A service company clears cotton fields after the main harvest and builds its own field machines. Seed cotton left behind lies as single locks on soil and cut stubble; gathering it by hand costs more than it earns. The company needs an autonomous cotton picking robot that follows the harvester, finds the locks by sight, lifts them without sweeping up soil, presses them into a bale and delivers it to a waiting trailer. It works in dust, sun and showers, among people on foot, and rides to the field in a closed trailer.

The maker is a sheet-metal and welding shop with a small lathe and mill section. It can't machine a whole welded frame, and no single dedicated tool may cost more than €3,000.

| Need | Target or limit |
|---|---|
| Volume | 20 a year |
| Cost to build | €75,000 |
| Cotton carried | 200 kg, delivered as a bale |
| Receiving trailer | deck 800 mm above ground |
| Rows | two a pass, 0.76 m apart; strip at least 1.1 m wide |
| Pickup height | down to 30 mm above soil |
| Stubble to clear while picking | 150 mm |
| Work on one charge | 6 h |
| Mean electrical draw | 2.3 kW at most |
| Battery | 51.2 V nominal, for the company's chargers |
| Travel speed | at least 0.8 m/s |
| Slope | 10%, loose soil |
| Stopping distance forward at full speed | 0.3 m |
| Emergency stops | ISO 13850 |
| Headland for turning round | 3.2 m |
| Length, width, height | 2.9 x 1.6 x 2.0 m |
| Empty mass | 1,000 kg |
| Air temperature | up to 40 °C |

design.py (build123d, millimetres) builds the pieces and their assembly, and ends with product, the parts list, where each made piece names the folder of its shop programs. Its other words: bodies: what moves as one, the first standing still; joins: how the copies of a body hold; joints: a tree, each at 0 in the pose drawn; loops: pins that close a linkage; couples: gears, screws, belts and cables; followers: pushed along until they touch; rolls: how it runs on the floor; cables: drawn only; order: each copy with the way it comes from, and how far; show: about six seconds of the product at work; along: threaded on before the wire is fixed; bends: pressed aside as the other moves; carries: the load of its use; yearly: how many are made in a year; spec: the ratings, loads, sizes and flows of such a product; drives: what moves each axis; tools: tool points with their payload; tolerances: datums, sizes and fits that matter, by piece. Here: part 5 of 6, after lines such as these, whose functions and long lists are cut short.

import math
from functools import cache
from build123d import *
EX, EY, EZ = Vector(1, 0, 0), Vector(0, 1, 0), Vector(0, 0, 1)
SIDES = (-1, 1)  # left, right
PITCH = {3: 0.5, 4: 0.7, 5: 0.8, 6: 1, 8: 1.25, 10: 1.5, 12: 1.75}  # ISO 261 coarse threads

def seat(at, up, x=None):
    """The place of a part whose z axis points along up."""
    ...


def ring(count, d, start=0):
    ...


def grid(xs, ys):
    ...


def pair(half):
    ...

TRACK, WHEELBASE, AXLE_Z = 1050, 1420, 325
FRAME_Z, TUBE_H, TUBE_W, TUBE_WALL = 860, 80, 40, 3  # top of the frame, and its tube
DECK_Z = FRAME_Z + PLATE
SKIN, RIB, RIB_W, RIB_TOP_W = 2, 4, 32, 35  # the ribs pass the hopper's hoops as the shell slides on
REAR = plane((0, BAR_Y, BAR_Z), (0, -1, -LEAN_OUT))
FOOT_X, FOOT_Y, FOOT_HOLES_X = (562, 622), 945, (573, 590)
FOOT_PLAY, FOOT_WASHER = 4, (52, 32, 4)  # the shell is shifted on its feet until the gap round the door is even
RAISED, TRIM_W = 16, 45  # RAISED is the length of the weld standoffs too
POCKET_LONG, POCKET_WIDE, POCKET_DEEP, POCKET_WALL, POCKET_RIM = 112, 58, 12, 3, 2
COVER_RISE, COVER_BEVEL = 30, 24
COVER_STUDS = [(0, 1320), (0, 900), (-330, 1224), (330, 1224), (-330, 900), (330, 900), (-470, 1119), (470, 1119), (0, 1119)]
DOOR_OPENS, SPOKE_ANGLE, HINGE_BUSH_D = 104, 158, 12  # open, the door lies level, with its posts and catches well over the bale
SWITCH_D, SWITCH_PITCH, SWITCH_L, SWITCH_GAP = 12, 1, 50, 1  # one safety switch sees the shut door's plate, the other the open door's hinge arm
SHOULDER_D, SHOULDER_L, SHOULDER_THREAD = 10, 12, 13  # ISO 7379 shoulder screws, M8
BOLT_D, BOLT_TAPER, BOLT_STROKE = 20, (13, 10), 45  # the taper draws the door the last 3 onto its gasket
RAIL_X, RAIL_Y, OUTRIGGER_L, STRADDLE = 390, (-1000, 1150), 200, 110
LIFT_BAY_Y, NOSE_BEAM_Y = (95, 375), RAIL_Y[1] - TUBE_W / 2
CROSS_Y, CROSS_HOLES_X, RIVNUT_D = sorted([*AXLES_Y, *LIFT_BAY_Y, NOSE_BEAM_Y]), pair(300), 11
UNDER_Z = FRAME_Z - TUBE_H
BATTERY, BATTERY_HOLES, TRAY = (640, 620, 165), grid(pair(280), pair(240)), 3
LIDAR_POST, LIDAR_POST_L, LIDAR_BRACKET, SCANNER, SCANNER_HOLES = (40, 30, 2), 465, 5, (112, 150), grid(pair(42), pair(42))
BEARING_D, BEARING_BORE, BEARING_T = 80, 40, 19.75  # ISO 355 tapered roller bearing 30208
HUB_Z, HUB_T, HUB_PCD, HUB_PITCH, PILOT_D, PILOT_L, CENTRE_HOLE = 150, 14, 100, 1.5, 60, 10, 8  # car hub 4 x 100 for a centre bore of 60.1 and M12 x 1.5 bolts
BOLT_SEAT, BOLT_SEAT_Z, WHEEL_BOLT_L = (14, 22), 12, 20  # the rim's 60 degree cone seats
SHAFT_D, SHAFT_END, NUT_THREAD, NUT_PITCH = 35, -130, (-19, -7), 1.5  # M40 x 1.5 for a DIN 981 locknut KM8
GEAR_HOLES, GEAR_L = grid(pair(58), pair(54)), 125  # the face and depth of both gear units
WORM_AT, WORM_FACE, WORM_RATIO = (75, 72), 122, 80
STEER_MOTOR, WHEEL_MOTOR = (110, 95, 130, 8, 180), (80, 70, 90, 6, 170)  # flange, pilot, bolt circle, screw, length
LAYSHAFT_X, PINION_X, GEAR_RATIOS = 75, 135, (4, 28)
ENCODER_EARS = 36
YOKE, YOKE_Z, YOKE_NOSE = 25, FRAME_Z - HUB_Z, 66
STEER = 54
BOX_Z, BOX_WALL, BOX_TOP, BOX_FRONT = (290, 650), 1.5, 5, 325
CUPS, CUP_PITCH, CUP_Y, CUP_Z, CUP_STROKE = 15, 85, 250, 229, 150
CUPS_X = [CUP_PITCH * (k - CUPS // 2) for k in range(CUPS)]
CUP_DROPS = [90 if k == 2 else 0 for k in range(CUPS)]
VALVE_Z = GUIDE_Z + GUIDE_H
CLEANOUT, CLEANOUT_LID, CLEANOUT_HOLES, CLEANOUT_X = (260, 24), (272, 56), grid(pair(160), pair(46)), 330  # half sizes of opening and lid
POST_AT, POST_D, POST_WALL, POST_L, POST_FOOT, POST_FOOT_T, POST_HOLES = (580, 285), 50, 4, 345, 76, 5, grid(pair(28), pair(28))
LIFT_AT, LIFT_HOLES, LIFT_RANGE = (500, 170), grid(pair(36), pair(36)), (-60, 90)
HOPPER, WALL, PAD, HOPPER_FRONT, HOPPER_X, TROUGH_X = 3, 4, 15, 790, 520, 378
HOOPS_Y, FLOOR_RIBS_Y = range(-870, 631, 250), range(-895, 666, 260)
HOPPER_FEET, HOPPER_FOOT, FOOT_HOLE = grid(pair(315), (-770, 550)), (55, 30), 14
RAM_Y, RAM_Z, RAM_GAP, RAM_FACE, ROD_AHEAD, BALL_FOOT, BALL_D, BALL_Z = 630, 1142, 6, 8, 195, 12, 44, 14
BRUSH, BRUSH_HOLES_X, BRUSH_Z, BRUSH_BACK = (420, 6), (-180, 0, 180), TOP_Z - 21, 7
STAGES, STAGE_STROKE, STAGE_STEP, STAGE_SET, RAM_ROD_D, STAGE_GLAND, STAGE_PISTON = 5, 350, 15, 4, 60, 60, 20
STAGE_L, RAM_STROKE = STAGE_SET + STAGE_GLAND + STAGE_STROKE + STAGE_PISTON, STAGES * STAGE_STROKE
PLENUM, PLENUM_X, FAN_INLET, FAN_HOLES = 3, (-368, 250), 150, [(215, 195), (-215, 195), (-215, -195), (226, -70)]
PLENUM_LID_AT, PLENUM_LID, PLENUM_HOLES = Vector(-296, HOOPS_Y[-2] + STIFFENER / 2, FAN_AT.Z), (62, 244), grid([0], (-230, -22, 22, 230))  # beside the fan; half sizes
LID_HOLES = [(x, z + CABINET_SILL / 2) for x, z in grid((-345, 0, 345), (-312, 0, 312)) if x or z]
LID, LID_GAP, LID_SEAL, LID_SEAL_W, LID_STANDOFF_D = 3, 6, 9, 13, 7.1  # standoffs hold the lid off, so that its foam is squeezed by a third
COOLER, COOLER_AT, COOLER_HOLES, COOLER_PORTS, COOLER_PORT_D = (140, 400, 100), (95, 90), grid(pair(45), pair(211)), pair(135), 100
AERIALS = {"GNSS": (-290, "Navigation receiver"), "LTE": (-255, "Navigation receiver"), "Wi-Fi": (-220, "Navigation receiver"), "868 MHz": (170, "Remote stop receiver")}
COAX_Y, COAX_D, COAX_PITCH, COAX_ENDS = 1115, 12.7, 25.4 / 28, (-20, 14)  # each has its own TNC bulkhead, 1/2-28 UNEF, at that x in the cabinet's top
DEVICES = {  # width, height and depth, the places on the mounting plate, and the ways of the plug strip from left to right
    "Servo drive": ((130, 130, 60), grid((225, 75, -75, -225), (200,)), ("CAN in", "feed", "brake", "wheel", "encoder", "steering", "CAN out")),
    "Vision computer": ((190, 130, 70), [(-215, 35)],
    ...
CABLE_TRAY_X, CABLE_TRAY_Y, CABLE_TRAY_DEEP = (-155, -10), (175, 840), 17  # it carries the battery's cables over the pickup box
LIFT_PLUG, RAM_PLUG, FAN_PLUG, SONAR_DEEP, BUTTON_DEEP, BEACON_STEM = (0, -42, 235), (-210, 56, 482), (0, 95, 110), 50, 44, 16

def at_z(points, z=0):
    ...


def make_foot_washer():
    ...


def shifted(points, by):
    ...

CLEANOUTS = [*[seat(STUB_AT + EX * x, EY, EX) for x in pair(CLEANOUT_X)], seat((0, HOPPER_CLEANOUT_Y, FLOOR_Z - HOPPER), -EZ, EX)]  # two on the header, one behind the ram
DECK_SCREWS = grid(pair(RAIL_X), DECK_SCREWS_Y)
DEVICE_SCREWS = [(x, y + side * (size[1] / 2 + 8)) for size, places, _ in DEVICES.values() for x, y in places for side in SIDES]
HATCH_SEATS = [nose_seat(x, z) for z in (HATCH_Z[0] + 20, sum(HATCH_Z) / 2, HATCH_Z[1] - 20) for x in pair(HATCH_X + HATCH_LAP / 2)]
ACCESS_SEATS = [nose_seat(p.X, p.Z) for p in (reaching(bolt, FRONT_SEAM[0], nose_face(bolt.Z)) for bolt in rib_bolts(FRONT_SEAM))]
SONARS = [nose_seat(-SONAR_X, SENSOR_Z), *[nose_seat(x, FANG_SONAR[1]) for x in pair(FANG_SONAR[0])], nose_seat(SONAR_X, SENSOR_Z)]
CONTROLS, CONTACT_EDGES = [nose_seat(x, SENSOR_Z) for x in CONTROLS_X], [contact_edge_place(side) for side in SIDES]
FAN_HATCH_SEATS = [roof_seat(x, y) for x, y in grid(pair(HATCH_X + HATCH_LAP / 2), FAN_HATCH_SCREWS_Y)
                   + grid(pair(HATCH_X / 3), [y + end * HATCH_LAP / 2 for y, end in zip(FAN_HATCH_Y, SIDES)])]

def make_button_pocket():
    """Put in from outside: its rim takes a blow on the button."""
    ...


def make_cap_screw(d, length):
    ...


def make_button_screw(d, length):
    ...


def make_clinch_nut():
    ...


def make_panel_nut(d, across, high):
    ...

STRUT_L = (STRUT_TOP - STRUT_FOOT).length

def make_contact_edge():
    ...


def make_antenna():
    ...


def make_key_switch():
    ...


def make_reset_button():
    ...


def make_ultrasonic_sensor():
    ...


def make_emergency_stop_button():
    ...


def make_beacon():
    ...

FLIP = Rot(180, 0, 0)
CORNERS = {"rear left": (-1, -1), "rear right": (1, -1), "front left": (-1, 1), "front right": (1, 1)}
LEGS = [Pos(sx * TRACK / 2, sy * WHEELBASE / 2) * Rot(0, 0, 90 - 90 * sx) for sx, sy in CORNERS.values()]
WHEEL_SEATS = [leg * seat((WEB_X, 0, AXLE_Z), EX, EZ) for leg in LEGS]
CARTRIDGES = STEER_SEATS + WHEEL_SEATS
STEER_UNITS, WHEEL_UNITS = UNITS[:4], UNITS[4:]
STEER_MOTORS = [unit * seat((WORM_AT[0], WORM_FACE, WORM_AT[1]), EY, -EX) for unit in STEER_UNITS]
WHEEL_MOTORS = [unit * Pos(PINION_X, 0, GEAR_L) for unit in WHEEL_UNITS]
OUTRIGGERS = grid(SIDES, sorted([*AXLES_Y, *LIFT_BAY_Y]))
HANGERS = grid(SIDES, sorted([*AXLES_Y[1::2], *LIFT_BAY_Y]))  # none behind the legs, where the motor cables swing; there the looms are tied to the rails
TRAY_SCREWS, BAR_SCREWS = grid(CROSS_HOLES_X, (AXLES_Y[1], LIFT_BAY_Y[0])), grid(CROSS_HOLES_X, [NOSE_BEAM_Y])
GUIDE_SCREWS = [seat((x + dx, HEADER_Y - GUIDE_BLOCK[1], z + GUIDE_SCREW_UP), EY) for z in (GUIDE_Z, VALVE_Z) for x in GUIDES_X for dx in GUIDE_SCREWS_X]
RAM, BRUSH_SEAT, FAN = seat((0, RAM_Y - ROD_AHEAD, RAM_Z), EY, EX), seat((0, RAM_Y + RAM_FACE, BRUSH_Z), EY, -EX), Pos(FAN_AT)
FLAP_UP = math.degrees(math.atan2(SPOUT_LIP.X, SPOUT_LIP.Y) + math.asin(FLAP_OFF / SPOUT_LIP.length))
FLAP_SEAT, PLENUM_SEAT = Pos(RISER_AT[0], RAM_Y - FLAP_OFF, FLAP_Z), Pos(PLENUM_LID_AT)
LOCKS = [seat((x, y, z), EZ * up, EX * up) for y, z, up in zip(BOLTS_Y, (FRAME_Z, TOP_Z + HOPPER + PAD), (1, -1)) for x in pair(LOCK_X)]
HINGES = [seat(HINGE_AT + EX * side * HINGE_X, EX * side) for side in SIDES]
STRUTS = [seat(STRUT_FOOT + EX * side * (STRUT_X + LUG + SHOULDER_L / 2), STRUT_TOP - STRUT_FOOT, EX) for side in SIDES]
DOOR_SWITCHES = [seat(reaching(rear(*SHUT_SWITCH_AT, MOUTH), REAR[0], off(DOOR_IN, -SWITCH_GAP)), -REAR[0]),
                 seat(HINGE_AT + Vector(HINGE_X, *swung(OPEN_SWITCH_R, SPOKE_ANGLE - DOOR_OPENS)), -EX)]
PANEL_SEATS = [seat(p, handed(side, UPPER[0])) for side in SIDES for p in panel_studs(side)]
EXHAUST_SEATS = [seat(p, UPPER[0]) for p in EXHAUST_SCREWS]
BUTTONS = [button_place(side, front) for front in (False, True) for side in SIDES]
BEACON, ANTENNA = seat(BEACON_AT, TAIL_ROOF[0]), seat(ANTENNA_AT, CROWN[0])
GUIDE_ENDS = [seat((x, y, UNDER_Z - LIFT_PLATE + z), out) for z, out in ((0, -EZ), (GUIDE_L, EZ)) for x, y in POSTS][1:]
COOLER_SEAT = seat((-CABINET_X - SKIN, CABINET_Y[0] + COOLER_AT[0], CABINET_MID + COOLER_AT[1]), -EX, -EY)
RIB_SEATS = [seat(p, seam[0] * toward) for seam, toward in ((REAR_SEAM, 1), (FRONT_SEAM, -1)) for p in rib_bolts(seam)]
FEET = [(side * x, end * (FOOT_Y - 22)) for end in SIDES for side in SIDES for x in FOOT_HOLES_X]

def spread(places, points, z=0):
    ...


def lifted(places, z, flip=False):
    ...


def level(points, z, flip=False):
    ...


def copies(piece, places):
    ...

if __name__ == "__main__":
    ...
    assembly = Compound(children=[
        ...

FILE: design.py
        *copies(make_contact_edge(), CONTACT_EDGES),  # Contact edge
        *copies(make_ultrasonic_sensor(), lifted(SONARS, SKIN)),  # Ultrasonic sensor
        *copies(make_panel_nut(18, 24, 4), lifted(SONARS, 0, True)),  # Sensor nut
        *copies(make_button_pocket(), BUTTONS),  # Button pocket
        *copies(make_emergency_stop_button(), lifted(BUTTONS, -POCKET_DEEP)),  # Emergency stop button
        CONTROLS[0] * Pos(0, 0, SKIN) * make_key_switch(),  # Key switch-1
        CONTROLS[1] * Pos(0, 0, SKIN) * make_reset_button(),  # Reset button-1
        *copies(make_panel_nut(22, 27, 6), lifted(BUTTONS, -POCKET_DEEP - POCKET_WALL, True) + lifted(CONTROLS, 0, True)),  # Button nut
        BEACON * Pos(0, 0, SKIN) * make_beacon(),  # Beacon-1
        ANTENNA * Pos(0, 0, SKIN) * make_antenna(),  # Antenna-1
        *copies(make_panel_nut(20, 26, 6), [BEACON * FLIP, ANTENNA * FLIP]),  # Beacon nut
        *copies(make_clinch_nut(), lifted(RIB_SEATS, RIB) + level(FEET, DECK_Z + RIB) + lifted(HATCH_SEATS, 0, True)
                + spread(lifted(CLEANOUTS[:2], -BOX_WALL, True) + lifted(CLEANOUTS[2:], -HOPPER, True), CLEANOUT_HOLES) + lifted(EXHAUST_SEATS, 0, True)
                + spread(lifted([COOLER_SEAT], -SKIN, True), COOLER_HOLES) + spread(lifted([PLENUM_SEAT], -PLENUM, True), PLENUM_HOLES) + lifted(FAN_HATCH_SEATS, 0, True)),  # Clinch nut
        *copies(make_cap_screw(6, 16), lifted(RIB_SEATS, -RIB, True)),  # Rib screw
        *copies(make_foot_washer(), level([(side * sum(FOOT_HOLES_X) / 2, y) for y in pair(FOOT_Y - 22) for side in SIDES], FRAME_Z)),  # Foot washer
        *copies(make_cap_screw(6, 25), level(FEET, FRAME_Z - FOOT_WASHER[2], True)),  # Foot screw
        *copies(make_button_screw(6, 12), lifted(HATCH_SEATS, 2 * SKIN)),  # Service screw
    ])


# ---------------------------------------------------------------- pieces

BEIGE, SLATE, NAVY, RED, BLACK = "#d2c9b4 paint", "#55666e paint", "#1c2f3d paint", "#c0342a paint", "#1d2126 paint"
SHEET_AL, BAR_AL, MILD, STRONG, ACETAL = "aluminium 5052-H32", "aluminium 6061-T6", "mild steel S235", "structural steel S355", "acetal (POM)"
HANDS = ("left", "right")


def made(material, finish, *names):
    return {name: {"folder": name.lower().replace(" ", "_"), "material": material, "finish": finish} for name in names}


def hands(*names):
    return [f"{name} {hand}" for name in names for hand in HANDS]


def bought(what, finish, grams, *threads, material="steel C45"):
    return {"bought": what, "finish": finish, "material": material, "grams": grams, "threads": [t for group in threads for t in group]}


def threads(d, points, start, end, pitch=None, male=False):
    return [{"male": male, "d": d, "pitch": pitch or PITCH[d], "from": [x, y, start], "to": [x, y, end]} for x, y in points]


def standard(what, *names):
    return {name: {"bought": what} for name in names}


AXIS = [(0, 0)]
BEARING = "tapered roller bearing 30208, 40 x 80 x 19.75"
WHEEL = "steel wheel 13 x 5J ET35 4 x 100 with lugged tyre 650 x 170"
REDUCER = "worm reducer size 75, 80:1, hollow shaft 35, 330 N m peak"  # at 55% it turns the motor's 4.5 N m into 198
GEARBOX = "shaft-mounted helical gearbox with planetary input stage, 112:1, hollow shaft 35, 400 N m"
STEER_SERVO = "brushless servo motor 48 V 1400 W, 4.5 N m, 3000 rpm, with encoder"
WHEEL_SERVO = "brushless servo motor 48 V 750 W, 2.4 N m, 3000 rpm, with encoder and spring-applied brake 24 V 3 N m within 10%"
CUP_CYLINDER = "electric cylinder 24 V 50 W, stroke 150, 60 N, 600 mm/s, with encoder and CAN driver"
LIFT_CYLINDER = "self-locking electric cylinder 24 V 120 W, stroke 150, 1000 N, 40 mm/s, with encoder"
RAM_CYLINDER = "five-stage telescopic ball screw cylinder 48 V 1000 W, stroke 1750, 20 kN, 35 mm/s, with sealed gimbal flange, ball foot, safe absolute encoder and brake"
BLOWER = "radial fan with brushless motor 48 V 2200 W, 3.8 N m, 5500 rpm, 7 kPa, with Hall encoder and outlet guard"
DOOR_CYLINDER = "self-locking electric cylinder 24 V 50 W, stroke 300, 800 N, 15 mm/s, with encoder and bushed eyes"
SPRING_HINGE = "three-part aluminium weld-on hinge 80 x 12 with stainless pin and closing spring, 0.1 N m"
STRIP_BRUSH = "nylon strip brush 420 x 31 in an aluminium holder"
PACK = "LiFePO4 battery pack 51.2 V 280 Ah with BMS, thermistors, 250 A fuse, isolator, charging socket and three keyed locking plugs"
LOCK = "motor-driven taper bolt 24 V 60 W, stroke 45, 3000 N, 8 mm/s, with end switches and hand release"
WORM_FLANGE = [{"male": False, "d": 8, "pitch": PITCH[8], "from": [WORM_AT[0] + u, WORM_FACE, WORM_AT[1] + v], "to": [WORM_AT[0] + u, WORM_FACE - 16, WORM_AT[1] + v]}
               for u, v in ring(4, STEER_MOTOR[2], 45)]

PIECES = {
    **made(MILD, BLACK, "Rail", "Cross member", "Outrigger", "Cable hanger", "Battery tray", "Camera bar", "Cable tray", "Hopper lug", "Lidar post", "Lidar bracket", "Foot washer"),
    **made(MILD, "blackened steel", "Lift post", "Post foot"),  # zinc with a black passivation
    **made(STRONG, BLACK, "Corner plate", "Lift plate"),
    **made(STRONG, BEIGE, "Yoke", "Leg web", "Leg cheek", "Leg sole", "Stop post"),
    **made("steel C45", BLACK, "Bearing housing"),
    **made("alloy steel 42CrMo4", "zinc steel", "Spindle", "Seal ring"),
    **made(MILD, BEIGE, "Pickup shell", "Pickup top", "Header wall", "Header floor", "Header roof", "Actuator plate", "Pickup cover", "Cleanout lid"),
    **made(MILD, BLACK, "Riser stub", "Stub stay"),
    **made(BAR_AL, BLACK, "Post guide"),
    **made(BAR_AL, "anodised aluminium", "Slide tube"),
    **made(SHEET_AL, "anodised aluminium", "Link"),
    **made(ACETAL, "white plastic", "Post bush", "Guide block", "Valve block", "Ram skid"),
    **made("silicone", "#e5482a plastic", "Cup"),
    **made("foam", "black rubber", "Door gasket", "Exhaust seal", "Cabinet seal"),
    **made("rubber EPDM", "black rubber", "Cleanout gasket", "Plenum gasket", "Fan hatch gasket"),
    **made(SHEET_AL, "aluminium", "Hopper trough", "Hopper top", "Hopper front", "Mouth frame", "Hoop", "Floor rib", "Hopper foot", "Retainer", "Floor pad", "Roof pad", "Riser",
           "Ram pad", "Ram face", "Ram cap", "Ram cheek", "Plenum", "Hinge bracket", "Strut bracket", "Mounting plate", "Mouth sill", "Hoop leg", "Spout", "Inlet flap", "Plenum lid"),
    **made(BAR_AL, "aluminium", "Wall post", "Ram nose", "Ram beam"),
    **made(SHEET_AL, "light grey paint", "Cabinet deck", "Cabinet body", "Cabinet rim", "Cabinet lid"),
    **made(SHEET_AL, RED, "Door plate", "Hinge arm", "Strut lug", "Catch", "Door post", *hands("Trim")),
    **made(BAR_AL, RED, "Door beam"),
    **made(SHEET_AL, NAVY, "Door cover", "Service cover", *hands("Door wing")),
    **made(SHEET_AL, SLATE, *hands("Rear skirt", "Skirt", "Skirt tip")),
    **made(SHEET_AL, BEIGE, "Tail rib", "Tail roof", "Brow", "Rear bar", "Rear rib", "Front rib", "Roof", "Fan hatch", "Nose rib", "Nose", "Beading",
           *hands("Pillar", "Quarter", "Shoulder", "Side", "Raised panel", "Front corner", "Fender")),
    **made("acrylic", "#ff1420 plastic", *hands("Outer lens", "Middle lens", "Inner lens")),
    **made("PA12", BEIGE, "Exhaust duct"),
    **made("PA12", "yellow paint", "Button pocket"),  # the background that ISO 13850 asks for
    **made("PA12", "white plastic", "Tube plug"),
    **made("FR4", "green plastic", "IO board"),
    **made("FR4", "white plastic", "Lamp board"),
    **standard("ISO4762 M12x35", "Rod screw"),
    **standard("ISO4762 M10x30", "Ram screw"),
    **standard("ISO4762 M10x25", "Housing screw", "Gearbox screw"),
    **standard("ISO4762 M8x50", "Lock screw"),
    **standard("ISO4762 M8x25", "Hopper screw"),
    **standard("ISO4762 M8x20", "Steering motor screw", "Lift screw"),
    **standard("ISO4762 M8x16", "Battery screw", "Under screw", "Frame screw", "Fan screw, thread lock"),
    **standard("ISO4762 M6x25", "Foot screw"),
    **standard("ISO4762 M6x20", "Wheel motor screw"),
    **standard("ISO4762 M6x16", "Rib screw", "Bracket screw"),
    **standard("ISO7380 M6x25", "Skid screw"),
    **standard("ISO7380 M6x16", "Door screw"),
    **standard("ISO7380 M6x12", "Link screw", "Cleanout screw", "Exhaust screw", "Exchanger screw", "Socket screw", "Mounting screw", "Panel screw", "Lamp screw", "Lidar screw", "Service screw",
               "Plenum screw", "Hatch screw"),
    **standard("ISO7380 M5x8", "Pickup cover screw", "Lid screw"),
    **standard("ISO4762 M5x12", "Encoder screw", "Entry screw", "Post screw", "Brush screw"),
    **standard("ISO4762 M5x8", "Device screw, thread lock"),
    **standard("ISO4762 M4x50", "Guide screw"),
    **standard("ISO4762 M4x8", "Camera screw", "Actuator screw", "Air valve screw"),
    **standard("ISO4762 M3x8", "Board screw"),
    **standard("CLINCH M6", "Clinch nut"),
    **standard("STANDOFF M3x12", "Board standoff"),
    **standard("RIVET 3x4", "Beading rivet"),
    **standard("RIVET 4x2", "Roof rivet"),
    "Yoke screw": bought("ISO 12474 socket cap screw M12 x 1.5 x 40, 10.9", "zinc steel", 52, threads(12, AXIS, 0, -40, HUB_PITCH, True), material="alloy steel 42CrMo4"),
    "Wheel bolt, thread lock": bought("car wheel bolt M12 x 1.5 x 20 with 60 degree cone, 10.9", "zinc steel", 55, threads(12, AXIS, 0, -WHEEL_BOLT_L, HUB_PITCH, True), material="alloy steel 42CrMo4"),
    "Post washer": bought("DIN 7349 thick washer M5", "zinc steel", 2.4, material=MILD),
    "Hopper washer": bought("DIN 6340 hardened washer M8", "zinc steel", 11),
    "Exhaust washer": bought("ISO 7093 large washer M6", "stainless steel", 2.8, material="stainless steel 304"),
    "Rod mount": bought("rubber grommet mount 32 x 16 x 17", "black rubber", 9, material="rubber EPDM"),
    "Rod sleeve": bought("flanged spacer sleeve 12.5 x 16 x 15", "zinc steel", 23, material=MILD),
    "Catch bush": bought("sintered bronze bush 22 x 25 x 20", "brass", 16, material="sintered bronze"),
    "Blanking plug": bought("blind rubber grommet 13", "black rubber", 1, material="rubber EPDM"),
    "Release plug": bought("blind rubber grommet 13, beige", "#d2c9b4 plastic", 1, material="rubber EPDM"),
    "Rivet nut": bought("rivet nut M8, flush head", "zinc steel", 6, threads(8, AXIS, 0, -16), material=MILD),
    "Weld standoff": bought("flanged aluminium weld standoff M6 x 16", "aluminium", 4, threads(6, AXIS, 0, RAISED), material=SHEET_AL),
    "Door standoff": bought("flanged aluminium weld standoff M6 x 30", "aluminium", 7, threads(6, AXIS, 0, COVER_RISE), material=SHEET_AL),
    "Shoulder screw": bought("ISO 7379 shoulder screw 10 x 12, M8, with locking patch", "stainless steel", 20, threads(8, AXIS, 0, -SHOULDER_THREAD, male=True), material="stainless steel 304"),
    "Guide spacer": bought("flanged spacer sleeve 4.3 x 7 x 45", "zinc steel", 9, material=MILD),
    "Lid standoff": bought("blind self-clinching standoff M5 x 10", "stainless steel", 3, threads(5, AXIS, WALL + LID_GAP, WALL), material="stainless steel 304"),

    "Snap ring": bought("snap ring for bores SB 58 x 1.5", "stainless steel", 5, material="stainless spring steel 301") | {"flexible": True},
    "Hinge bush": bought("polymer sleeve bearing 10 x 12 x 10", "dark grey plastic", 1, material=ACETAL),
    "Bearing outer ring": bought(BEARING, "steel", 140, material="bearing steel 100Cr6"),
    "Bearing inner ring": bought(BEARING, "steel", 280, material="bearing steel 100Cr6"),
    "Lip seal": bought("DIN 3760 lip seal 55 x 80 x 10", "black rubber", 45, material="rubber NBR"),
    "Locknut": bought("prevailing-torque locknut KM8, M40 x 1.5", "steel", 85, threads(BEARING_BORE, AXIS, 0, 9, NUT_PITCH)),
    "Key": bought("DIN 6885 parallel key 10 x 8 x 70", "steel", 42),
    "Steering reducer": bought(REDUCER, "dark grey paint", 5200, threads(10, GEAR_HOLES, 0, 20), threads(5, grid([0], pair(ENCODER_EARS)), GEAR_L, GEAR_L - 12), WORM_FLANGE, material="aluminium A380"),
    "Worm wheel": bought(REDUCER, "brass", 2900, material="phosphor bronze"),
    "Worm": bought(REDUCER, "steel", 900),
    "Steering motor stator": bought(STEER_SERVO, BLACK, 3900, material=BAR_AL),
    "Steering motor rotor": bought(STEER_SERVO, "steel", 1600),
    "Encoder magnet": bought("encoder magnet on an M10 screw", "stainless steel", 18, threads(10, AXIS, 0, -12, male=True), material="stainless steel 304"),
    "Steering encoder": bought("absolute magnetic encoder 24 V, 14 bit, CAN", "black plastic", 120, material="PA6-GF30"),
    "Stop buffer": bought("rubber buffer sleeve 35 x 40 x 30", "black rubber", 12, material="rubber EPDM"),
    "Wheel gearbox": bought(GEARBOX, "#2b3138 paint", 6500, threads(10, GEAR_HOLES, 0, 20),
                            threads(6, shifted(ring(4, WHEEL_MOTOR[2], 45), (PINION_X, 0)), GEAR_L, GEAR_L - 14), material="aluminium A380"),
    "Output gear": bought(GEARBOX, "steel", 2400),
    "Layshaft": bought(GEARBOX, "steel", 1200),
    "Input pinion": bought(GEARBOX, "steel", 300),
    "Shaft cap": bought("shaft end cap 50", "zinc steel", 50, material=MILD),
    "Wheel motor stator": bought(WHEEL_SERVO, BLACK, 2700, material=BAR_AL),
    "Wheel motor rotor": bought(WHEEL_SERVO, "steel", 900),
    "Rim": bought(WHEEL, "#d5d7da paint", 6200, material=MILD),
    "Tyre": bought(WHEEL, "black rubber", 9500, material="rubber NR"),
    "Battery": bought(PACK, BLACK, 105000, threads(8, BATTERY_HOLES, 0, 20), material=MILD),
    "Battery plug": bought(PACK, "#e8701a plastic", 60, material="PA6-GF30"),
    "Camera": bought("colour camera 2 MP, PoE 4 W, IP67", "black plastic", 120, material=BAR_AL),
    "Lift cylinder": bought(LIFT_CYLINDER, BLACK, 2200, material=BAR_AL),
    "Lift rod": bought(LIFT_CYLINDER, "blackened steel", 600, threads(12, AXIS, 0, 24)),
    "Cup actuator": bought(CUP_CYLINDER, BLACK, 420, material=BAR_AL),
    "Cup rod": bought(CUP_CYLINDER, "stainless steel", 90, threads(6, AXIS, 0, 12), material="stainless steel 304"),
    "Ram cylinder": bought(RAM_CYLINDER, "aluminium", 15000, material=BAR_AL),
    **{f"Ram stage {letter}": bought(RAM_CYLINDER, "aluminium", grams, material=BAR_AL) for letter, grams in zip("ABCD", (2400, 3000, 3600, 4200))},
    "Ram rod": bought(RAM_CYLINDER, "stainless steel", 2800, material="stainless steel 304"),
    "Ram foot": bought(RAM_CYLINDER, "stainless steel", 540, threads(12, AXIS, -BALL_FOOT, 24 - BALL_FOOT), material="stainless steel 420"),
    "Ram gimbal": bought(RAM_CYLINDER, "aluminium", 1100, material="aluminium 7075-T6"),
    "Ram flange": bought(RAM_CYLINDER, "aluminium", 1200, material="aluminium 7075-T6"),
    "Gimbal seal": bought(RAM_CYLINDER, "black rubber", 30, material="rubber NBR"),
    "Flap hinge": bought(SPRING_HINGE, "aluminium", 30, material=SHEET_AL),
    "Flap knuckle": bought(SPRING_HINGE, "aluminium", 12, material=SHEET_AL),
    "Grommet": bought("rubber grommet 20 x 11", "black rubber", 3, material="rubber EPDM"),
    "Riser seal": bought("telescopic pipe seal 75/60", "black rubber", 35, material="rubber EPDM"),
    "Riser elbow": bought("aluminium weld elbow 75 x 3, 90 degrees, radius 95", "aluminium", 270, material=SHEET_AL),
    "Brush holder": bought(STRIP_BRUSH, "aluminium", 75, material=BAR_AL),
    "Screen brush": bought(STRIP_BRUSH, "black plastic", 15, material="PA6") | {"flexible": True},
    "Air valve": bought("solenoid air valve DN 32, 24 V 10 W, with CAN driver", "black plastic", 180, material="PA6-GF30"),
    "Fan": bought(BLOWER, "dark grey paint", 13000, material="aluminium A356"),
    "Fan impeller": bought(BLOWER, "aluminium", 4500, material="aluminium A356"),
    "Door lock": bought(LOCK, "zinc steel", 1100, material=MILD),
    "Lock bolt": bought(LOCK, "stainless steel", 200, material="stainless steel 420"),
    "Door cylinder": bought(DOOR_CYLINDER, BLACK, 950, material=BAR_AL),
    "Door rod": bought(DOOR_CYLINDER, "stainless steel", 300, material="stainless steel 304"),
    "Eye bush": bought(DOOR_CYLINDER, "dark grey plastic", 1, material=ACETAL),
    "Door switch": bought("inductive safety switch M12 x 1, 24 V, 4 mm on all metals, two safe outputs, IP67", "stainless steel", 25,
                          threads(SWITCH_D, AXIS, 0, SWITCH_L - 10, SWITCH_PITCH, True), material="stainless steel 304"),
    "Switch nut": bought("panel nut M12 x 1", "stainless steel", 4, threads(SWITCH_D, AXIS, 0, 4, SWITCH_PITCH), material="stainless steel 304"),
    "Servo drive": bought("two-axis servo drive 48 V, 2 x 40 A (100 A peak), brake output, safe torque off, safely limited speed, CAN", "dark grey paint", 1100, material=BAR_AL),
    "Vision computer": bought("vision computer 24 V 60 W with PoE switch, CAN, inertial unit and lidar inputs", BLACK, 1900, material=BAR_AL),
    "Fan drive": bought("brushless motor drive 48 V 60 A, CAN", "dark grey paint", 1000, material=BAR_AL),
    "Safety relay": bought("configurable safety relay 24 V with twelve two-channel inputs, six safe outputs and monitored reset", "yellow plastic", 450, material="PA6 V0"),
    "Contactor": bought("DC contactor 48 V 250 A with precharge and mirror contact, coil 24 V", "black plastic", 450, material="PBT-GF30 V0"),
    "Fuse box": bought("fused busbar box 58 V 250 A, eight ways on M8 studs", "black plastic", 1000, material="PBT-GF30 V0"),
    "Converter": bought("DC converter 48 V to 24 V 720 W with four fused outputs", "aluminium", 900, material=BAR_AL),
    "Cylinder drive": bought("eight-axis cylinder drive 24 V, 8 x 6 A, with current limits and an input for each end switch, CAN", "dark grey paint", 500, material=BAR_AL),
    "Ram drive": bought("servo drive 48 V 30 A, brake output, safe torque off, safely limited position and speed, CAN", "dark grey paint", 700, material=BAR_AL),
    "Control converter": bought("DC converter 48 V to 24 V 240 W with fused outputs and remote switch input", "aluminium", 500, material=BAR_AL),
    "Navigation receiver": bought("RTK GNSS receiver with LTE and Wi-Fi modem, 24 V 6 W", BLACK, 400, material=BAR_AL),
    "Remote stop receiver": bought("two-channel radio stop and jog receiver 24 V 2 W", "yellow plastic", 150, material="PA6 V0"),
    "Antenna": bought("combined GNSS, LTE, Wi-Fi and 868 MHz antenna on an M20 stem, with four 50 ohm leads", "black plastic", 180, threads(20, AXIS, 0, -BEACON_STEM, 1.5, True), material="ASA"),
    "Coax bulkhead": bought("TNC bulkhead coupler 50 ohm, IP67", "stainless steel", 20, threads(COAX_D, AXIS, 0, -10, COAX_PITCH, True), material="stainless steel 304"),
    "Bulkhead nut": bought("panel nut 1/2-28 UNEF", "stainless steel", 2, threads(COAX_D, AXIS, 0, 3, COAX_PITCH), material="stainless steel 304"),
    "Heat exchanger": bought("air-to-air cabinet heat exchanger 20 W/K with two fans 24 V 30 W, IP54", "light grey paint", 4500, material=SHEET_AL),
    "Socket block": bought("feed-through block with three keyed M12 socket pairs, IP67", "black plastic", 90, material="PBT-GF30"),
    "Contact edge": bought("self-adhesive safety contact edge 25 x 20 x 420, 8.2 kohm", "black rubber", 130, material="rubber EPDM"),
    "Key switch": bought("key switch 22 mm, IP67", "black plastic", 60, threads(22, AXIS, 0, -18, 1, True), material="PA6"),
    "Reset button": bought("push button 22 mm, one make contact, IP67", "#1f58b5 plastic", 30, threads(22, AXIS, 0, -18, 1, True), material="PA6"),
    "Cable entry plate": bought("cable entry plate with 52 gripping membranes for 4 to 19 mm, IP65", "light grey plastic", 260, material="PA6"),
    "Lidar": bought("solid-state lidar 24 V 8 W with window, 70 x 50 degrees, with a protective field on two safe outputs", "black plastic", 300, material=BAR_AL),
    "Safety lidar": bought("outdoor safety laser scanner 24 V 7 W, 275 degrees, 4 m protective field, 90 ms, two safe outputs, data by Ethernet", "yellow paint", 1150,
                           threads(6, SCANNER_HOLES, 0, -14), material=BAR_AL),
    "Ultrasonic sensor": bought("ultrasonic sensor M18, 24 V 1 W", "black plastic", 35, threads(18, AXIS, 0, -40, 1, True), material="PBT-GF30"),
    "Sensor nut": bought("panel nut M18 x 1", "black plastic", 2, threads(18, AXIS, 0, 4, 1), material="PBT-GF30"),
    "Emergency stop button": bought("emergency stop button 22 mm, two break contacts, IP67", "#d0201a plastic", 45, threads(22, AXIS, 0, -18, 1, True), material="PA6"),
    "Button nut": bought("panel nut M22 x 1", "black plastic", 3, threads(22, AXIS, 0, 6, 1), material="PA6"),
    "Beacon": bought("amber LED beacon 24 V 6 W on an M20 stem", "#f59a14 plastic", 190, threads(20, AXIS, 0, -BEACON_STEM, 1.5, True), material="PC"),
    "Beacon nut": bought("panel nut M20 x 1.5", "black plastic", 3, threads(20, AXIS, 0, 6, 1.5), material="PA6"),
}


# ---------------------------------------------------------------- bodies, joints and drives

def one(name, k=0):
    return f"{name}-{k + 1}"


def some(name, count, batch=0, after=0):
    """The batch-th set of count copies, not counting the first few."""
    return [one(name, after + batch * count + k) for k in range(count)]


def ones(*names, k=0):
    return [one(name, k) for name in names]


def several(count, *names):
    return [copy for name in names for copy in some(name, count)]


def way(place, direction=EZ):
    return list((place * Pos(direction)).position - place.position)


def turning(c):
    return [*ones("Spindle", "Seal ring", "Locknut", "Key", k=c), *some("Bearing inner ring", 2, c)]


def joint(name, kind, base, place, moves=None, **more):
    return {"name": name, "type": kind, "on": base, "moves": moves or name, "at": list(place.position), "axis": way(place), **more}


def drive(name, by, rated, peak, speed, **more):
    return {"joint": name, "by": by, "rated": rated, "peak": peak, "speed": speed, **more}


def geared(follows, driver, ratio, between):
    return {"follows": follows, "drive": driver, "ratio": ratio, "between": between, "unit": True}


BODIES, JOINTS, COUPLES, DRIVES, LOOPS = {"frame": ["Rail-1"]}, [], [], [], []
for k, corner in enumerate(CORNERS):
    leg, steer, wheel, w = f"{corner} leg", f"{corner} steering", f"{corner} wheel", k + 4
    BODIES |= {
        leg: [*turning(k), *ones("Worm wheel", "Encoder magnet", "Yoke", "Leg web", "Leg sole", "Stop post", "Stop buffer", "Wheel gearbox", "Shaft cap", "Wheel motor stator", k=k),
              *some("Leg cheek", 2, k), *some("Yoke screw", 4, k), *some("Wheel motor screw", 4, k), *ones("Bearing housing", "Lip seal", k=w),
              *some("Bearing outer ring", 2, w), *some("Housing screw", 6, w), *some("Gearbox screw", 4, w)],
        wheel: [*turning(w), *ones("Output gear", "Rim", "Tyre", k=k), *some("Wheel bolt, thread lock", 4, k)],
        f"{steer} rotor": ones("Steering motor rotor", "Worm", k=k),
        f"{wheel} layshaft": ones("Layshaft", k=k),
        f"{wheel} rotor": ones("Wheel motor rotor", "Input pinion", k=k)}
    JOINTS += [joint(steer, "hinge", "frame", LEGS[k] * Pos(0, 0, YOKE_Z), leg, range=[-STEER, STEER]),
               joint(f"{steer} rotor", "hinge", "frame", STEER_MOTORS[k]),
               joint(wheel, "hinge", leg, seat(LEGS[k].position + EZ * AXLE_Z, -EX)),
               joint(f"{wheel} layshaft", "hinge", leg, seat((WHEEL_UNITS[k] * Pos(LAYSHAFT_X, 0, GEAR_L / 2)).position, -EX)),
               joint(f"{wheel} rotor", "hinge", leg, seat(WHEEL_MOTORS[k].position, -EX))]
    COUPLES += [geared(f"{steer} rotor", steer, WORM_RATIO, ones("Worm", "Worm wheel", k=k)),
                geared(f"{wheel} layshaft", wheel, -GEAR_RATIOS[0], ones("Layshaft", "Output gear", k=k)),
                geared(f"{wheel} rotor", f"{wheel} layshaft", -GEAR_RATIOS[1], ones("Input pinion", "Layshaft", k=k))]
    DRIVES += [drive(steer, ones("Steering motor stator", "Steering motor rotor", k=k), 195, 330, 45),
               drive(wheel, ones("Wheel motor stator", "Wheel motor rotor", k=k), 250, 400, 160, brake=True)]

*LID_NUTS, EXHAUST_NUTS, COOLER_NUTS, PLENUM_NUTS = (some("Clinch nut", 4, k, after=len(RIB_SEATS + FEET + HATCH_SEATS)) for k in range(len(CLEANOUTS) + 3))
ROOF_NUTS = some("Clinch nut", len(FAN_HATCH_SEATS), after=len(RIB_SEATS + FEET + HATCH_SEATS) + 4 * (len(CLEANOUTS) + 3))
BODIES["pickup"] = [*ones("Pickup shell", "Pickup top", "Header wall", "Header floor", "Header roof", "Actuator plate", "Pickup cover", "Riser stub", "Stub stay"), *LID_NUTS[0], *LID_NUTS[1],
                    *several(2, "Post foot", "Lift post", "Lift rod", "Rod mount", "Rod sleeve", "Rod screw", "Cleanout gasket", "Cleanout lid", "Air valve"),
                    *several(3, "Guide block", "Valve block", "Grommet"), *several(4, "Pickup cover screw", "Air valve screw"), *several(8, "Post washer", "Post screw", "Cleanout screw"),
                    *several(len(GUIDE_SCREWS), "Guide spacer", "Guide screw"), *some("Cup actuator", CUPS), *some("Actuator screw", 2 * CUPS)]
JOINTS.append(joint("pickup lift", "slide", "frame", Pos(*POST_AT, UNDER_Z), "pickup", range=list(LIFT_RANGE)))
DRIVES.append(drive("pickup lift", ones("Lift cylinder", "Lift rod"), 1000, 1200, 40))
for k, (x, drop) in enumerate(zip(CUPS_X, CUP_DROPS)):
    BODIES[f"cup {k + 1}"] = ones("Cup rod", "Slide tube", "Tube plug", "Link", "Link screw", "Cup", k=k)
    JOINTS.append(joint(f"cup {k + 1}", "slide", "pickup", Pos(x, CUP_Y, VALVE_Z), range=[drop - CUP_STROKE, drop]))
    DRIVES.append(drive(f"cup {k + 1}", ones("Cup actuator", "Cup rod", k=k), 60, 100, 600))

# Air: one inlet of 32 is open at any time, a cup or, between picks, the air valve at the end of the duct. Its 0.06 m3/s run at 21 m/s in the duct;
# with 0.02 that leak past the tubes, at 32 m/s in the stub and 21 in the riser.
# Packing: picking pauses, and the ram runs to PACK_STROKE, or until it gives 20 kN, which is 43 kPa over the whole section. 200 kg then lie in 0.8 m3, at 250 kg/m3.
# Unloading: the ram backs off, the bolts draw, two cylinders lift the door level, and the ram pushes the bale out over the flush sill.
# The cylinders bring the door down again, their current limited to 150 N at its edge; once its switch sees it shut, the taper bolts draw it home.
BOLTS_DRAWN = {f"{height} {hand} bolt": -BOLT_STROKE for height in ("lower", "upper") for hand in HANDS}
BODIES |= {"fan": ["Fan impeller-1"], "inlet flap": ones("Inlet flap", "Flap knuckle"),
           "ram": [*ones("Ram face", "Ram nose", "Ram cap", "Ram rod", "Ram foot", "Brush holder", "Screen brush", "Flap hinge"), "Rod screw-3", *several(2, "Ram beam", "Ram cheek"), *some("Ram skid", 4), *some("Skid screw", 8),
                   *some("Brush screw", len(BRUSH_HOLES_X))],
           "door": [*ones("Door plate", "Door cover", *hands("Door wing")), *several(len(COVER_STUDS), "Door standoff", "Door screw"), *several(4, "Door beam", "Catch", "Catch bush"),
                    *several(2, "Hinge arm", "Hinge bush", "Strut lug", "Door post"), *some("Shoulder screw", 2, 2)]}
JOINTS += [joint("fan", "hinge", "frame", FAN), joint("ram", "slide", "frame", RAM * FLIP, range=[0, RAM_STROKE], after=BOLTS_DRAWN | {"door": DOOR_OPENS}),
           joint("door", "hinge", "frame", HINGES[0], range=[0, DOOR_OPENS], after=BOLTS_DRAWN),
           joint("inlet flap", "hinge", "ram", seat(FLAP_SEAT.position, -EX), range=[-FLAP_UP, 0])]
DRIVES += [drive("fan", ones("Fan", "Fan impeller"), 3.8, 7, 33000), drive("ram", ones("Ram cylinder", "Ram rod"), 20000, 20000, 35, brake=True),
           drive("door", ones("Door cylinder", "Door rod"), 67, 67, 5)]  # one cylinder on its shortest lever, 84 with the door shut; the other gives as much
TELESCOPE = [("ram", "Ram rod-1"), *[(f"ram stage {letter}", f"Ram stage {letter}-1") for letter in "ABCD"]]
for k, ((driver, inner), (stage, tube)) in enumerate(zip(TELESCOPE, TELESCOPE[1:])):
    BODIES[stage] = [tube]
    JOINTS.append(joint(stage, "slide", "frame", RAM * FLIP))
    COUPLES.append(geared(stage, driver, (STAGES - k - 1) / (STAGES - k), [tube, inner]))
for k, bolt in enumerate(BOLTS_DRAWN):
    BODIES[bolt] = ones("Lock bolt", k=k)
    JOINTS.append(joint(bolt, "slide", "frame", LOCKS[k], range=[-BOLT_STROKE, 0]))
    DRIVES.append(drive(bolt, ones("Door lock", "Lock bolt", k=k), 3000, 3000, 8))
for k, hand in enumerate(HANDS):
    BODIES |= {f"{hand} strut": [one("Door cylinder", k), one("Eye bush", 2 * k)], f"{hand} strut rod": [one("Door rod", k), one("Eye bush", 2 * k + 1)]}
    JOINTS += [joint(f"{hand} strut", "hinge", "frame", seat(STRUTS[k].position, EX)), joint(f"{hand} strut rod", "slide", f"{hand} strut", STRUTS[k])]
    LOOPS.append({"between": [f"{hand} strut rod", "door"], "at": list((STRUTS[k] * Pos(0, 0, STRUT_L)).position), "axis": list(EX)})


# ---------------------------------------------------------------- joins and order of assembly

# Screws in metal threads are set with medium thread lock, apart from those of lids. Screws and flanges on the air path are bedded in sealant.
# Cut edges are deburred, and foam seals are set in contact cement.
# Lenses, trims and pockets are bonded on a 0.5 bead of elastic polyurethane, which takes up their growth in the sun; the bead isn't drawn
JOINS = []


def join(how, first, *others):
    JOINS.extend([first, other, how] for other in others)


def put(names, direction, travel):
    return {"put": [names] if isinstance(names, str) else list(names), "from": list(direction), "travel": travel}


def carry(names, *moves):
    return {"put": [names] if isinstance(names, str) else list(names), "path": [list(move) for move in moves]}


def group(name, first, *steps):
    return {"group": name, "steps": [{"put": [first] if isinstance(first, str) else list(first)}, *steps]}


def cartridge(c):
    out, back = way(CARTRIDGES[c]), way(CARTRIDGES[c], -EZ)
    inner, outer = (ones("Bearing outer ring", "Bearing inner ring", k=2 * c + n) for n in range(2))
    join("press", one("Bearing housing", c), inner[0], outer[0], one("Lip seal", c))
    join("press", one("Spindle", c), outer[1], one("Seal ring", c), one("Key", c))
    return group(f"cartridge {c + 1}", one("Bearing housing", c), put(outer, out, 50), put(one("Lip seal", c), out, 30),
                 group(f"spindle {c + 1}", one("Spindle", c), put(one("Seal ring", c), back, 280)), put(f"@spindle {c + 1}", out, 280),
                 put(inner, back, 160), put(one("Locknut", c), back, 140), put(one("Key", c), way(CARTRIDGES[c], EX), 70))


def cartridge_and_gear(c, name, motor, parts):
    """Bolts a cartridge to its plate, and slides its gear unit on from the other side. All screws go in from the hub's side, so a cartridge drops out below for service."""
    out, back, k = way(CARTRIDGES[c]), way(CARTRIDGES[c], -EZ), c % 4
    screws = [carry(screw, Vector(out) * 30, way(CARTRIDGES[c], aside), Vector(out) * 140) for screw, aside in zip(some("Housing screw", 6, c), at_z(ring(6, 40)))]
    return [cartridge(c), put(f"@cartridge {c + 1}", out, 160), *screws, *[put(one("Encoder magnet", k), back, 30)] * (c < 4),
            group(f"{name} drive {k + 1}", ones(*parts, k=k), put(ones(f"{name} motor stator", f"{name} motor rotor", k=k), way(motor), 50), put(some(f"{name} motor screw", 4, k), way(motor), 200)),
            put(f"@{name} drive {k + 1}", back, 150), put(some("Gearbox screw", 4, c), out, 40)]


# The frame is MAG welded and powder coated.
ORDER = [{"put": ["Rail-1"]}, put(some("Cross member", len(CROSS_Y)), EZ, 100), put("Rail-2", EX, 60), put(some("Outrigger", len(OUTRIGGERS)), EZ, 100),
         put(some("Corner plate", 4), EZ, 30), put(some("Lift plate", 2), -EZ, 30), put(some("Cable hanger", len(HANGERS)), -EZ, 30),
         put("Cable tray-1", -EZ, 30), put(some("Hopper lug", 4), EZ, 30), put("Lidar post-1", EY, 30), put("Lidar bracket-1", -EZ, 30),
         put(some("Rivet nut", 4), EZ, 30), put(some("Rivet nut", 6, after=4), -EZ, 30)]
join("weld", "Lidar post-1", one("Cross member", CROSS_Y.index(NOSE_BEAM_Y)), "Lidar bracket-1")
join("weld", "Cable tray-1", *[one("Cross member", k) for k, y in enumerate(CROSS_Y) if CABLE_TRAY_Y[0] < y < CABLE_TRAY_Y[1]])
for k in range(2):
    join("weld", one("Rail", k), *some("Cross member", len(CROSS_Y)), *some("Outrigger", len(OUTRIGGERS) // 2, k))
    join("weld", one("Lift plate", k), *[one("Outrigger", OUTRIGGERS.index((SIDES[k], y))) for y in LIFT_BAY_Y])
    join("crimp", one("Rail", k), *some("Rivet nut", 2, k))
for k, (x, y) in enumerate(HOPPER_FEET):
    join("weld", one("Hopper lug", k), one("Rail", x > 0), one("Cross member", CROSS_Y.index(min(CROSS_Y, key=lambda at: abs(at - y)))))
for k, (side, y) in enumerate(HANGERS):
    join("weld", one("Cable hanger", k), one("Outrigger", OUTRIGGERS.index((side, y))), one("Cross member", CROSS_Y.index(y)))
for k, (sx, sy) in enumerate(CORNERS.values()):
    join("weld", one("Corner plate", k), one("Rail", SIDES.index(sx)), *[one("Outrigger", OUTRIGGERS.index((sx, sy * WHEELBASE / 2 + d))) for d in pair(STRADDLE)])
for k, (_, y) in enumerate(TRAY_SCREWS + BAR_SCREWS, len(DECK_SCREWS)):
    join("crimp", one("Cross member", CROSS_Y.index(y)), one("Rivet nut", k))

# Steering units, legs and wheels.
for k, corner in enumerate(CORNERS):
    out = way(WHEEL_SEATS[k])
    join("weld", one("Yoke", k), one("Leg web", k), one("Stop post", k), *some("Leg cheek", 2, k))
    join("weld", one("Leg web", k), *some("Leg cheek", 2, k))
    join("weld", one("Leg sole", k), one("Leg web", k), *some("Leg cheek", 2, k))
    join("press", one("Stop post", k), one("Stop buffer", k))
    join("press", one("Wheel gearbox", k), one("Shaft cap", k))
    ORDER += [*cartridge_and_gear(k, "Steering", STEER_MOTORS[k], ("Steering reducer", "Worm wheel", "Worm")),
              put(one("Steering encoder", k), EZ, 30), put(some("Encoder screw", 2, k), EZ, 30),
              group(f"{corner} leg", one("Yoke", k), put(one("Leg web", k), -EZ, 30), put(some("Leg cheek", 2, k), -EZ, 460), put(one("Leg sole", k), -EZ, 30),
                    put(one("Stop post", k), EZ, 40), put(one("Stop buffer", k), EZ, 50),
                    *cartridge_and_gear(k + 4, "Wheel", WHEEL_MOTORS[k], ("Wheel gearbox", "Output gear", "Layshaft", "Input pinion")), put(one("Shaft cap", k), way(WHEEL_UNITS[k]), 30)),
              put(f"@{corner} leg", -EZ, 130), put(some("Yoke screw", 4, k), -EZ, 50)]

# Battery, cameras and the lift's guides.
ORDER += [group("battery", "Battery tray-1", put(["Battery-1", *some("Battery plug", 3)], EZ, 120), put(some("Battery screw", 4), -EZ, 30)), put("@battery", -EZ, 200), put(some("Under screw", 4), -EZ, 30),
          group("cameras", "Camera bar-1", put(some("Camera", 4), -EZ, 30), put(some("Camera screw", 8), -EZ, 30)), put("@cameras", -EZ, 30), put(some("Under screw", 2, 2), -EZ, 30),
          put("Safety lidar-1", -EZ, 30), put(some("Bracket screw", 4), EZ, 30)]
for k, ends in enumerate(([1], [0, 2])):
    join("press", one("Post guide", k), *[one("Post bush", n) for n in ends])
    ORDER += [group(f"guide {k + 1}", one("Post guide", k), *[put(one(name, n), way(GUIDE_ENDS[n]), 50) for n in ends for name in ("Post bush", "Snap ring")]), put(f"@guide {k + 1}", EZ, 110),
              put(ones("Lift cylinder", "Lift rod", k=k), EZ, 240)]
ORDER.append(put(some("Lift screw", 16), EZ, 30))


def cleanout(k):
    out = way(CLEANOUTS[k])
    join("glue", one("Cleanout lid", k), one("Cleanout gasket", k))
    return [put(one("Cleanout gasket", k), out, 60), put(one("Cleanout lid", k), out, 60), put(some("Cleanout screw", 4, k), out, 30)]


# The hopper is TIG welded, then takes ram, fan and door. The ram is screwed to its rod at the mouth, with the cylinder run out.
FAN_NUTS, HOOPS, FLOOR_RIBS = some("Rivet nut", 4, after=len(DECK_SCREWS + TRAY_SCREWS + BAR_SCREWS)), some("Hoop", len(HOOPS_Y)), some("Floor rib", len(FLOOR_RIBS_Y))
HOOP_LEGS = [some("Hoop leg", len(HOOPS), k) for k in range(2)]
join("weld", "Hopper trough-1", *ones("Hopper top", "Hopper front", "Mouth sill"), *HOOP_LEGS[0], *HOOP_LEGS[1], *FLOOR_RIBS, *some("Hopper foot", 4), *several(2, "Retainer", "Floor pad"))
join("weld", "Hopper top-1", *ones("Hopper front", "Mouth frame", "Plenum"), *HOOPS, *several(2, "Hinge bracket", "Roof pad"), *some("Retainer", 2, 1))
join("weld", HOOPS[0], *several(2, "Hinge bracket", "Roof pad"))
join("weld", FLOOR_RIBS[0], *some("Floor pad", 2))
join("weld", "Plenum-1", *HOOPS[-3:])
join("weld", "Hopper front-1", "Ram pad-1", "Spout-1", *some("Wall post", 4))
join("weld", "Ram pad-1", *some("Wall post", 2, after=1))
join("weld", "Riser elbow-1", *ones("Riser", "Spout"))
join("weld", "Mouth frame-1", "Mouth sill-1", *several(2, "Hinge bracket", "Roof pad"))
join("weld", "Mouth sill-1", *some("Floor pad", 2))
join("glue", "Door gasket-1", *ones("Mouth frame", "Mouth sill"))
join("crimp", "Plenum-1", *FAN_NUTS)
join("press", "Plenum-1", *PLENUM_NUTS)
join("glue", "Plenum lid-1", "Plenum gasket-1")
join("press", "Hopper trough-1", *LID_NUTS[2])
join("press", "Riser-1", "Riser seal-1")
join("weld", "Inlet flap-1", "Flap knuckle-1")
join("crimp", "Brush holder-1", "Screen brush-1")
join("weld", "Ram face-1", "Ram nose-1", "Flap hinge-1", *several(2, "Ram beam", "Ram cheek"))
join("weld", "Ram nose-1", "Ram cap-1")
join("weld", "Door plate-1", *some("Door beam", 4), *several(2, "Hinge arm", "Strut lug", "Door post"))
join("weld", "Door cover-1", *ones(*hands("Door wing")), *some("Door standoff", len(COVER_STUDS)))
for k in range(2):
    for hoop, leg in zip(HOOPS, HOOP_LEGS[k]):
        join("weld", hoop, leg)
    join("weld", HOOP_LEGS[k][0], one("Strut bracket", k))
    join("weld", one("Roof pad", k), one("Hinge bracket", k))
    join("weld", one("Ram cheek", k), *some("Ram beam", 2))
    join("weld", one("Door post", k), one("Catch", k), one("Catch", k + 2))
    join("press", one("Hinge arm", k), one("Hinge bush", k))
    for eye, bush in zip(ones("Door cylinder", "Door rod", k=k), some("Eye bush", 2, k)):
        join("press", eye, bush)
for k in range(4):
    join("press", one("Catch", k), one("Catch bush", k))
BACK = REAR[0]
ORDER += [
    group("hopper", "Hopper trough-1", put(LID_NUTS[2], EZ, 20), put(FLOOR_RIBS, -EZ, 30), put(some("Hopper foot", 4), -EZ, 60), put(some("Retainer", 2), EZ, 420),
          group("hopper top", "Hopper top-1", put(some("Retainer", 2, 1), -EZ, 120)), put("@hopper top", EZ, 300), put(HOOPS, EZ, 120), *[put(legs, EX * side, 160) for legs, side in zip(HOOP_LEGS, SIDES)],
          put(some("Floor pad", 2), -EZ, 60), put(some("Roof pad", 2), EZ, 70), put(some("Hinge bracket", 2), EZ, 70), put("Mouth sill-1", EX.cross(BACK), 450), put("Mouth frame-1", BACK.cross(EX), 250),
          put(some("Strut bracket", 2), -EY, 30), group("plenum", "Plenum-1", put(PLENUM_NUTS, -EZ, 70)), put("@plenum", EZ, 70),
          group("front wall", "Hopper front-1", put(some("Wall post", 4), EY, 30), put("Ram pad-1", EY, 100),
                group("riser", "Riser elbow-1", put("Riser-1", -EZ, 30), put("Spout-1", -EY, 30)), put("@riser", EY, 240)), put("@front wall", EY, 240),
          put(FAN_NUTS, EZ, 30), put("Riser seal-1", -EZ, 30), *cleanout(2),
          put([*ones("Ram cylinder", "Ram flange", "Gimbal seal", "Ram gimbal", "Ram foot"), *[tube for _, tube in TELESCOPE]], EY, 470), put(some("Ram screw", 4), EY, 40),
          group("ram", "Ram face-1", put("Ram nose-1", -EY, 30), put("Ram cap-1", -EY, 30), put(some("Ram beam", 2), EY, 30), put(some("Ram cheek", 2), EY, 120),
                group("inlet flap", ones("Flap hinge", "Flap knuckle"), put("Inlet flap-1", -EY, 30)), put("@inlet flap", -EY, 30),
                *[step for k, side in enumerate(SIDES) for step in (put(some("Ram skid", 2, k), EX * side, 30), put(some("Skid screw", 4, k), EX * -side, 40))],
                put(ones("Brush holder", "Screen brush"), EY, 30), put(some("Brush screw", len(BRUSH_HOLES_X)), EY, 30)),
          put("@ram", -EY, 2050), put("Rod screw-3", -EY, 50), put(ones("Fan", "Fan impeller"), EZ, 30), put(some("Fan screw, thread lock", 4), EZ, 30), put("Door gasket-1", BACK, 30),
          put("Plenum gasket-1", EZ, 80), put("Plenum lid-1", EZ, 80), put(some("Plenum screw", 4), EZ, 30),
          *[put(one(name, k), way(place), 60) for k, place in enumerate(DOOR_SWITCHES) for name in ("Door switch", "Switch nut")]),
    put("@hopper", EZ, 280), *[put(copy, -EZ, 120) for copy in several(4, "Hopper washer", "Hopper screw")],
    group("door", "Door plate-1", put(some("Door beam", 4), BACK, 30), put(several(2, "Hinge arm", "Strut lug", "Door post"), -BACK, 30), put(some("Catch", 4), EY, 100),
          put(some("Catch bush", 2), -EZ, 30), put(some("Catch bush", 2, 1), EZ, 30), put("Hinge bush-1", -EX, 20), put("Hinge bush-2", EX, 20),
          group("door cover", "Door cover-1", put(some("Door standoff", len(COVER_STUDS)), -BACK, 50), put("Door wing left-1", (-1, 0, -1), 150), put("Door wing right-1", (1, 0, -1), 150)),
          put("@door cover", BACK, 30), put(some("Door screw", len(COVER_STUDS)), -BACK, 30)),
    put("@door", -EY, 200)]
for k, side in enumerate(SIDES):
    ORDER += [put(one("Shoulder screw", k), EX * side, 40), put(ones("Door cylinder", "Door rod", k=k) + some("Eye bush", 2, k), EX * side, 100), put([one("Shoulder screw", k + n) for n in (2, 4)], EX * side, 40)]
for k, lock in enumerate(LOCKS):
    ORDER += [put(ones("Door lock", "Lock bolt", k=k), way(lock, -EZ), 90), put(some("Lock screw", 4, k), way(lock, -EZ), 60)]

# The pickup box is built and tried on the bench, then raised into its guides; the posts' feet are tightened once it has run up and down.
join("weld", "Pickup shell-1", *ones("Pickup top", "Header floor", "Header roof", "Header wall", "Actuator plate", "Riser stub", "Stub stay"))
join("weld", "Header wall-1", *ones("Header floor", "Header roof"))
join("weld", "Pickup top-1", *ones("Actuator plate", "Stub stay"))
join("weld", "Riser stub-1", "Stub stay-1")
join("press", "Pickup shell-1", *LID_NUTS[0], *LID_NUTS[1])
join("snap", "Pickup top-1", "Grommet-1", *some("Rod mount", 2))
join("snap", "Header wall-1", *some("Grommet", 2, after=1))
for k in range(2):
    join("weld", one("Post foot", k), one("Lift post", k))
    ORDER.append(group(f"post {k + 1}", one("Post foot", k), put(one("Lift post", k), EZ, 30)))
for k in range(CUPS):
    join("weld", one("Slide tube", k), one("Link", k))
    join("glue", one("Slide tube", k), one("Tube plug", k))
    join("press", one("Slide tube", k), one("Cup", k))
    ORDER.append(group(f"slide {k + 1}", one("Slide tube", k), put(one("Link", k), -EZ, 50), put(one("Tube plug", k), EZ, 60)))
ORDER += [
    group("pickup", "Pickup shell-1", put(LID_NUTS[0] + LID_NUTS[1], -EY, 20), carry(ones("Header floor", "Header roof"), -EY * 10, EZ * 260), put("Header wall-1", EZ, 370), put("Actuator plate-1", EZ, 190),
          put("Pickup top-1", EZ, 30), put("Riser stub-1", EY, 30), put("Stub stay-1", EZ, 200),
          put(some("Air valve", 2), -EZ, 130), put(some("Air valve screw", 4), -EZ, 130), put(some("Grommet", 2, after=1), -EY, 30), put(some("Valve block", 3), -EZ, 280), put(some("Guide block", 3), -EZ, 130),
          put(some("Guide spacer", len(GUIDE_SCREWS)), -EY, 60), put(some("Guide screw", len(GUIDE_SCREWS)), -EY, 60),
          *[put(ones("Cup actuator", "Cup rod", k=k), -EZ, 380) for k in range(CUPS)], put(some("Actuator screw", 2 * CUPS), -EY, 20),
          *[put(f"@slide {k + 1}", -EZ, 400) for k in range(CUPS)], put(some("Link screw", CUPS), -EZ, 60), put(some("Cup", CUPS), -EZ, 50), *cleanout(0), *cleanout(1),
          put("@post 1", EZ, 30), put("@post 2", EZ, 30), put(some("Post washer", 8), EZ, 30), put(some("Post screw", 8), EZ, 30), put(["Grommet-1", *some("Rod mount", 2)], EZ, 30),
          put("Pickup cover-1", -EY, 80), put(some("Pickup cover screw", 4), EZ, 20)),
    put("@pickup", -EZ, 480), put(some("Rod sleeve", 2), -EZ, 30), put(some("Rod screw", 2), -EZ, 50)]

# Control cabinet.
CABINET_STANDOFFS = some("Weld standoff", 4, after=len(PANEL_SEATS))
join("weld", "Cabinet body-1", *ones("Cabinet deck", "Cabinet rim"), *CABINET_STANDOFFS)
join("weld", "Cabinet rim-1", "Cabinet deck-1")
join("glue", "Cabinet rim-1", "Cabinet seal-1")
join("press", "Cabinet rim-1", *some("Lid standoff", len(LID_HOLES)))
join("press", "Cabinet body-1", *COOLER_NUTS)
join("press", "Mounting plate-1", *some("Board standoff", 4))

ORDER += [
    group("cabinet", "Cabinet body-1", put(COOLER_NUTS, EX, 20), put(CABINET_STANDOFFS, EY, 200), put("Cabinet deck-1", -EZ, 30),
          group("rim", "Cabinet rim-1", put(some("Lid standoff", len(LID_HOLES)), -EY, 20)), put("@rim", EY, 80),
          put("Cable entry plate-1", -EZ, 30), put(some("Entry screw", 2), -EZ, 30), put(some("Coax bulkhead", len(AERIALS)), EZ, 30), put(some("Bulkhead nut", len(AERIALS)), -EZ, 30),
          group("mounting plate", "Mounting plate-1", put(some("Board standoff", 4), -EY, 30), put([c for name, (_, places, _) in DEVICES.items() for c in some(name, len(places))], EY, 30),
                put(some("Device screw, thread lock", len(DEVICE_SCREWS)), EY, 30), put("IO board-1", EY, 30), put(some("Board screw", 4), EY, 20)),
          put("@mounting plate", EY, 250), put(some("Mounting screw", 4), EY, 30), put("Cabinet seal-1", EY, 80), put("Cabinet lid-1", EY, 80), put(some("Lid screw", len(LID_HOLES)), EY, 30)),
    carry("@cabinet", EZ * 15, EY * 400), put(some("Frame screw", 4), EZ, 30), put("Heat exchanger-1", -EX, 30), put(some("Exchanger screw", 4), -EX, 30)]

# The shell: three TIG weldments. Tail and middle are screwed together and slid on from behind; the nose follows from the front.
# Lamps, beacon and stop buttons are wired to the shell's socket blocks on the bench. Once the shell is on, the looms are plugged in from below, and the antenna's leads on the cabinet's top.
# The service cover opens on the cabinet and the roof hatch on plenum and fan, and the nose comes off for ram and front steering; battery, legs, cartridges and pickup box drop out below.
LAMP_STANDOFFS, SOCKET_STANDOFFS, LIDAR_STANDOFFS = (some("Weld standoff", count, after=len(PANEL_SEATS) + before) for count, before in ((4, 4), (8, 8), (2, 16)))
join("weld", "Tail roof-1", *ones("Tail rib", "Brow"))
join("weld", "Rear bar-1", *LIDAR_STANDOFFS)
join("weld", "Nose-1", "Nose rib-1")
join("glue", "Nose-1", *some("Contact edge", 2))
join("snap", "Nose-1", *some("Blanking plug", len(ACCESS_SEATS)))
join("press", "Shoulder right-1", *EXHAUST_NUTS)
join("glue", "Exhaust duct-1", "Exhaust seal-1")
join("weld", "Roof-1", *ones("Rear rib", "Front rib"))
join("press", "Roof-1", *ROOF_NUTS)
join("glue", "Fan hatch-1", "Fan hatch gasket-1")
join("snap", "Tail roof-1", *some("Release plug", 2))
join("press", "Tail rib-1", *some("Clinch nut", 6), *some("Clinch nut", 4, after=12))
join("press", "Front rib-1", *some("Clinch nut", 6, 1))
join("press", "Nose rib-1", *some("Clinch nut", 4, 1, 12))
join("press", "Nose-1", *some("Clinch nut", 6, after=20))
tail, middle, nose, tail_trim, middle_trim, nose_trim = ([] for _ in range(6))
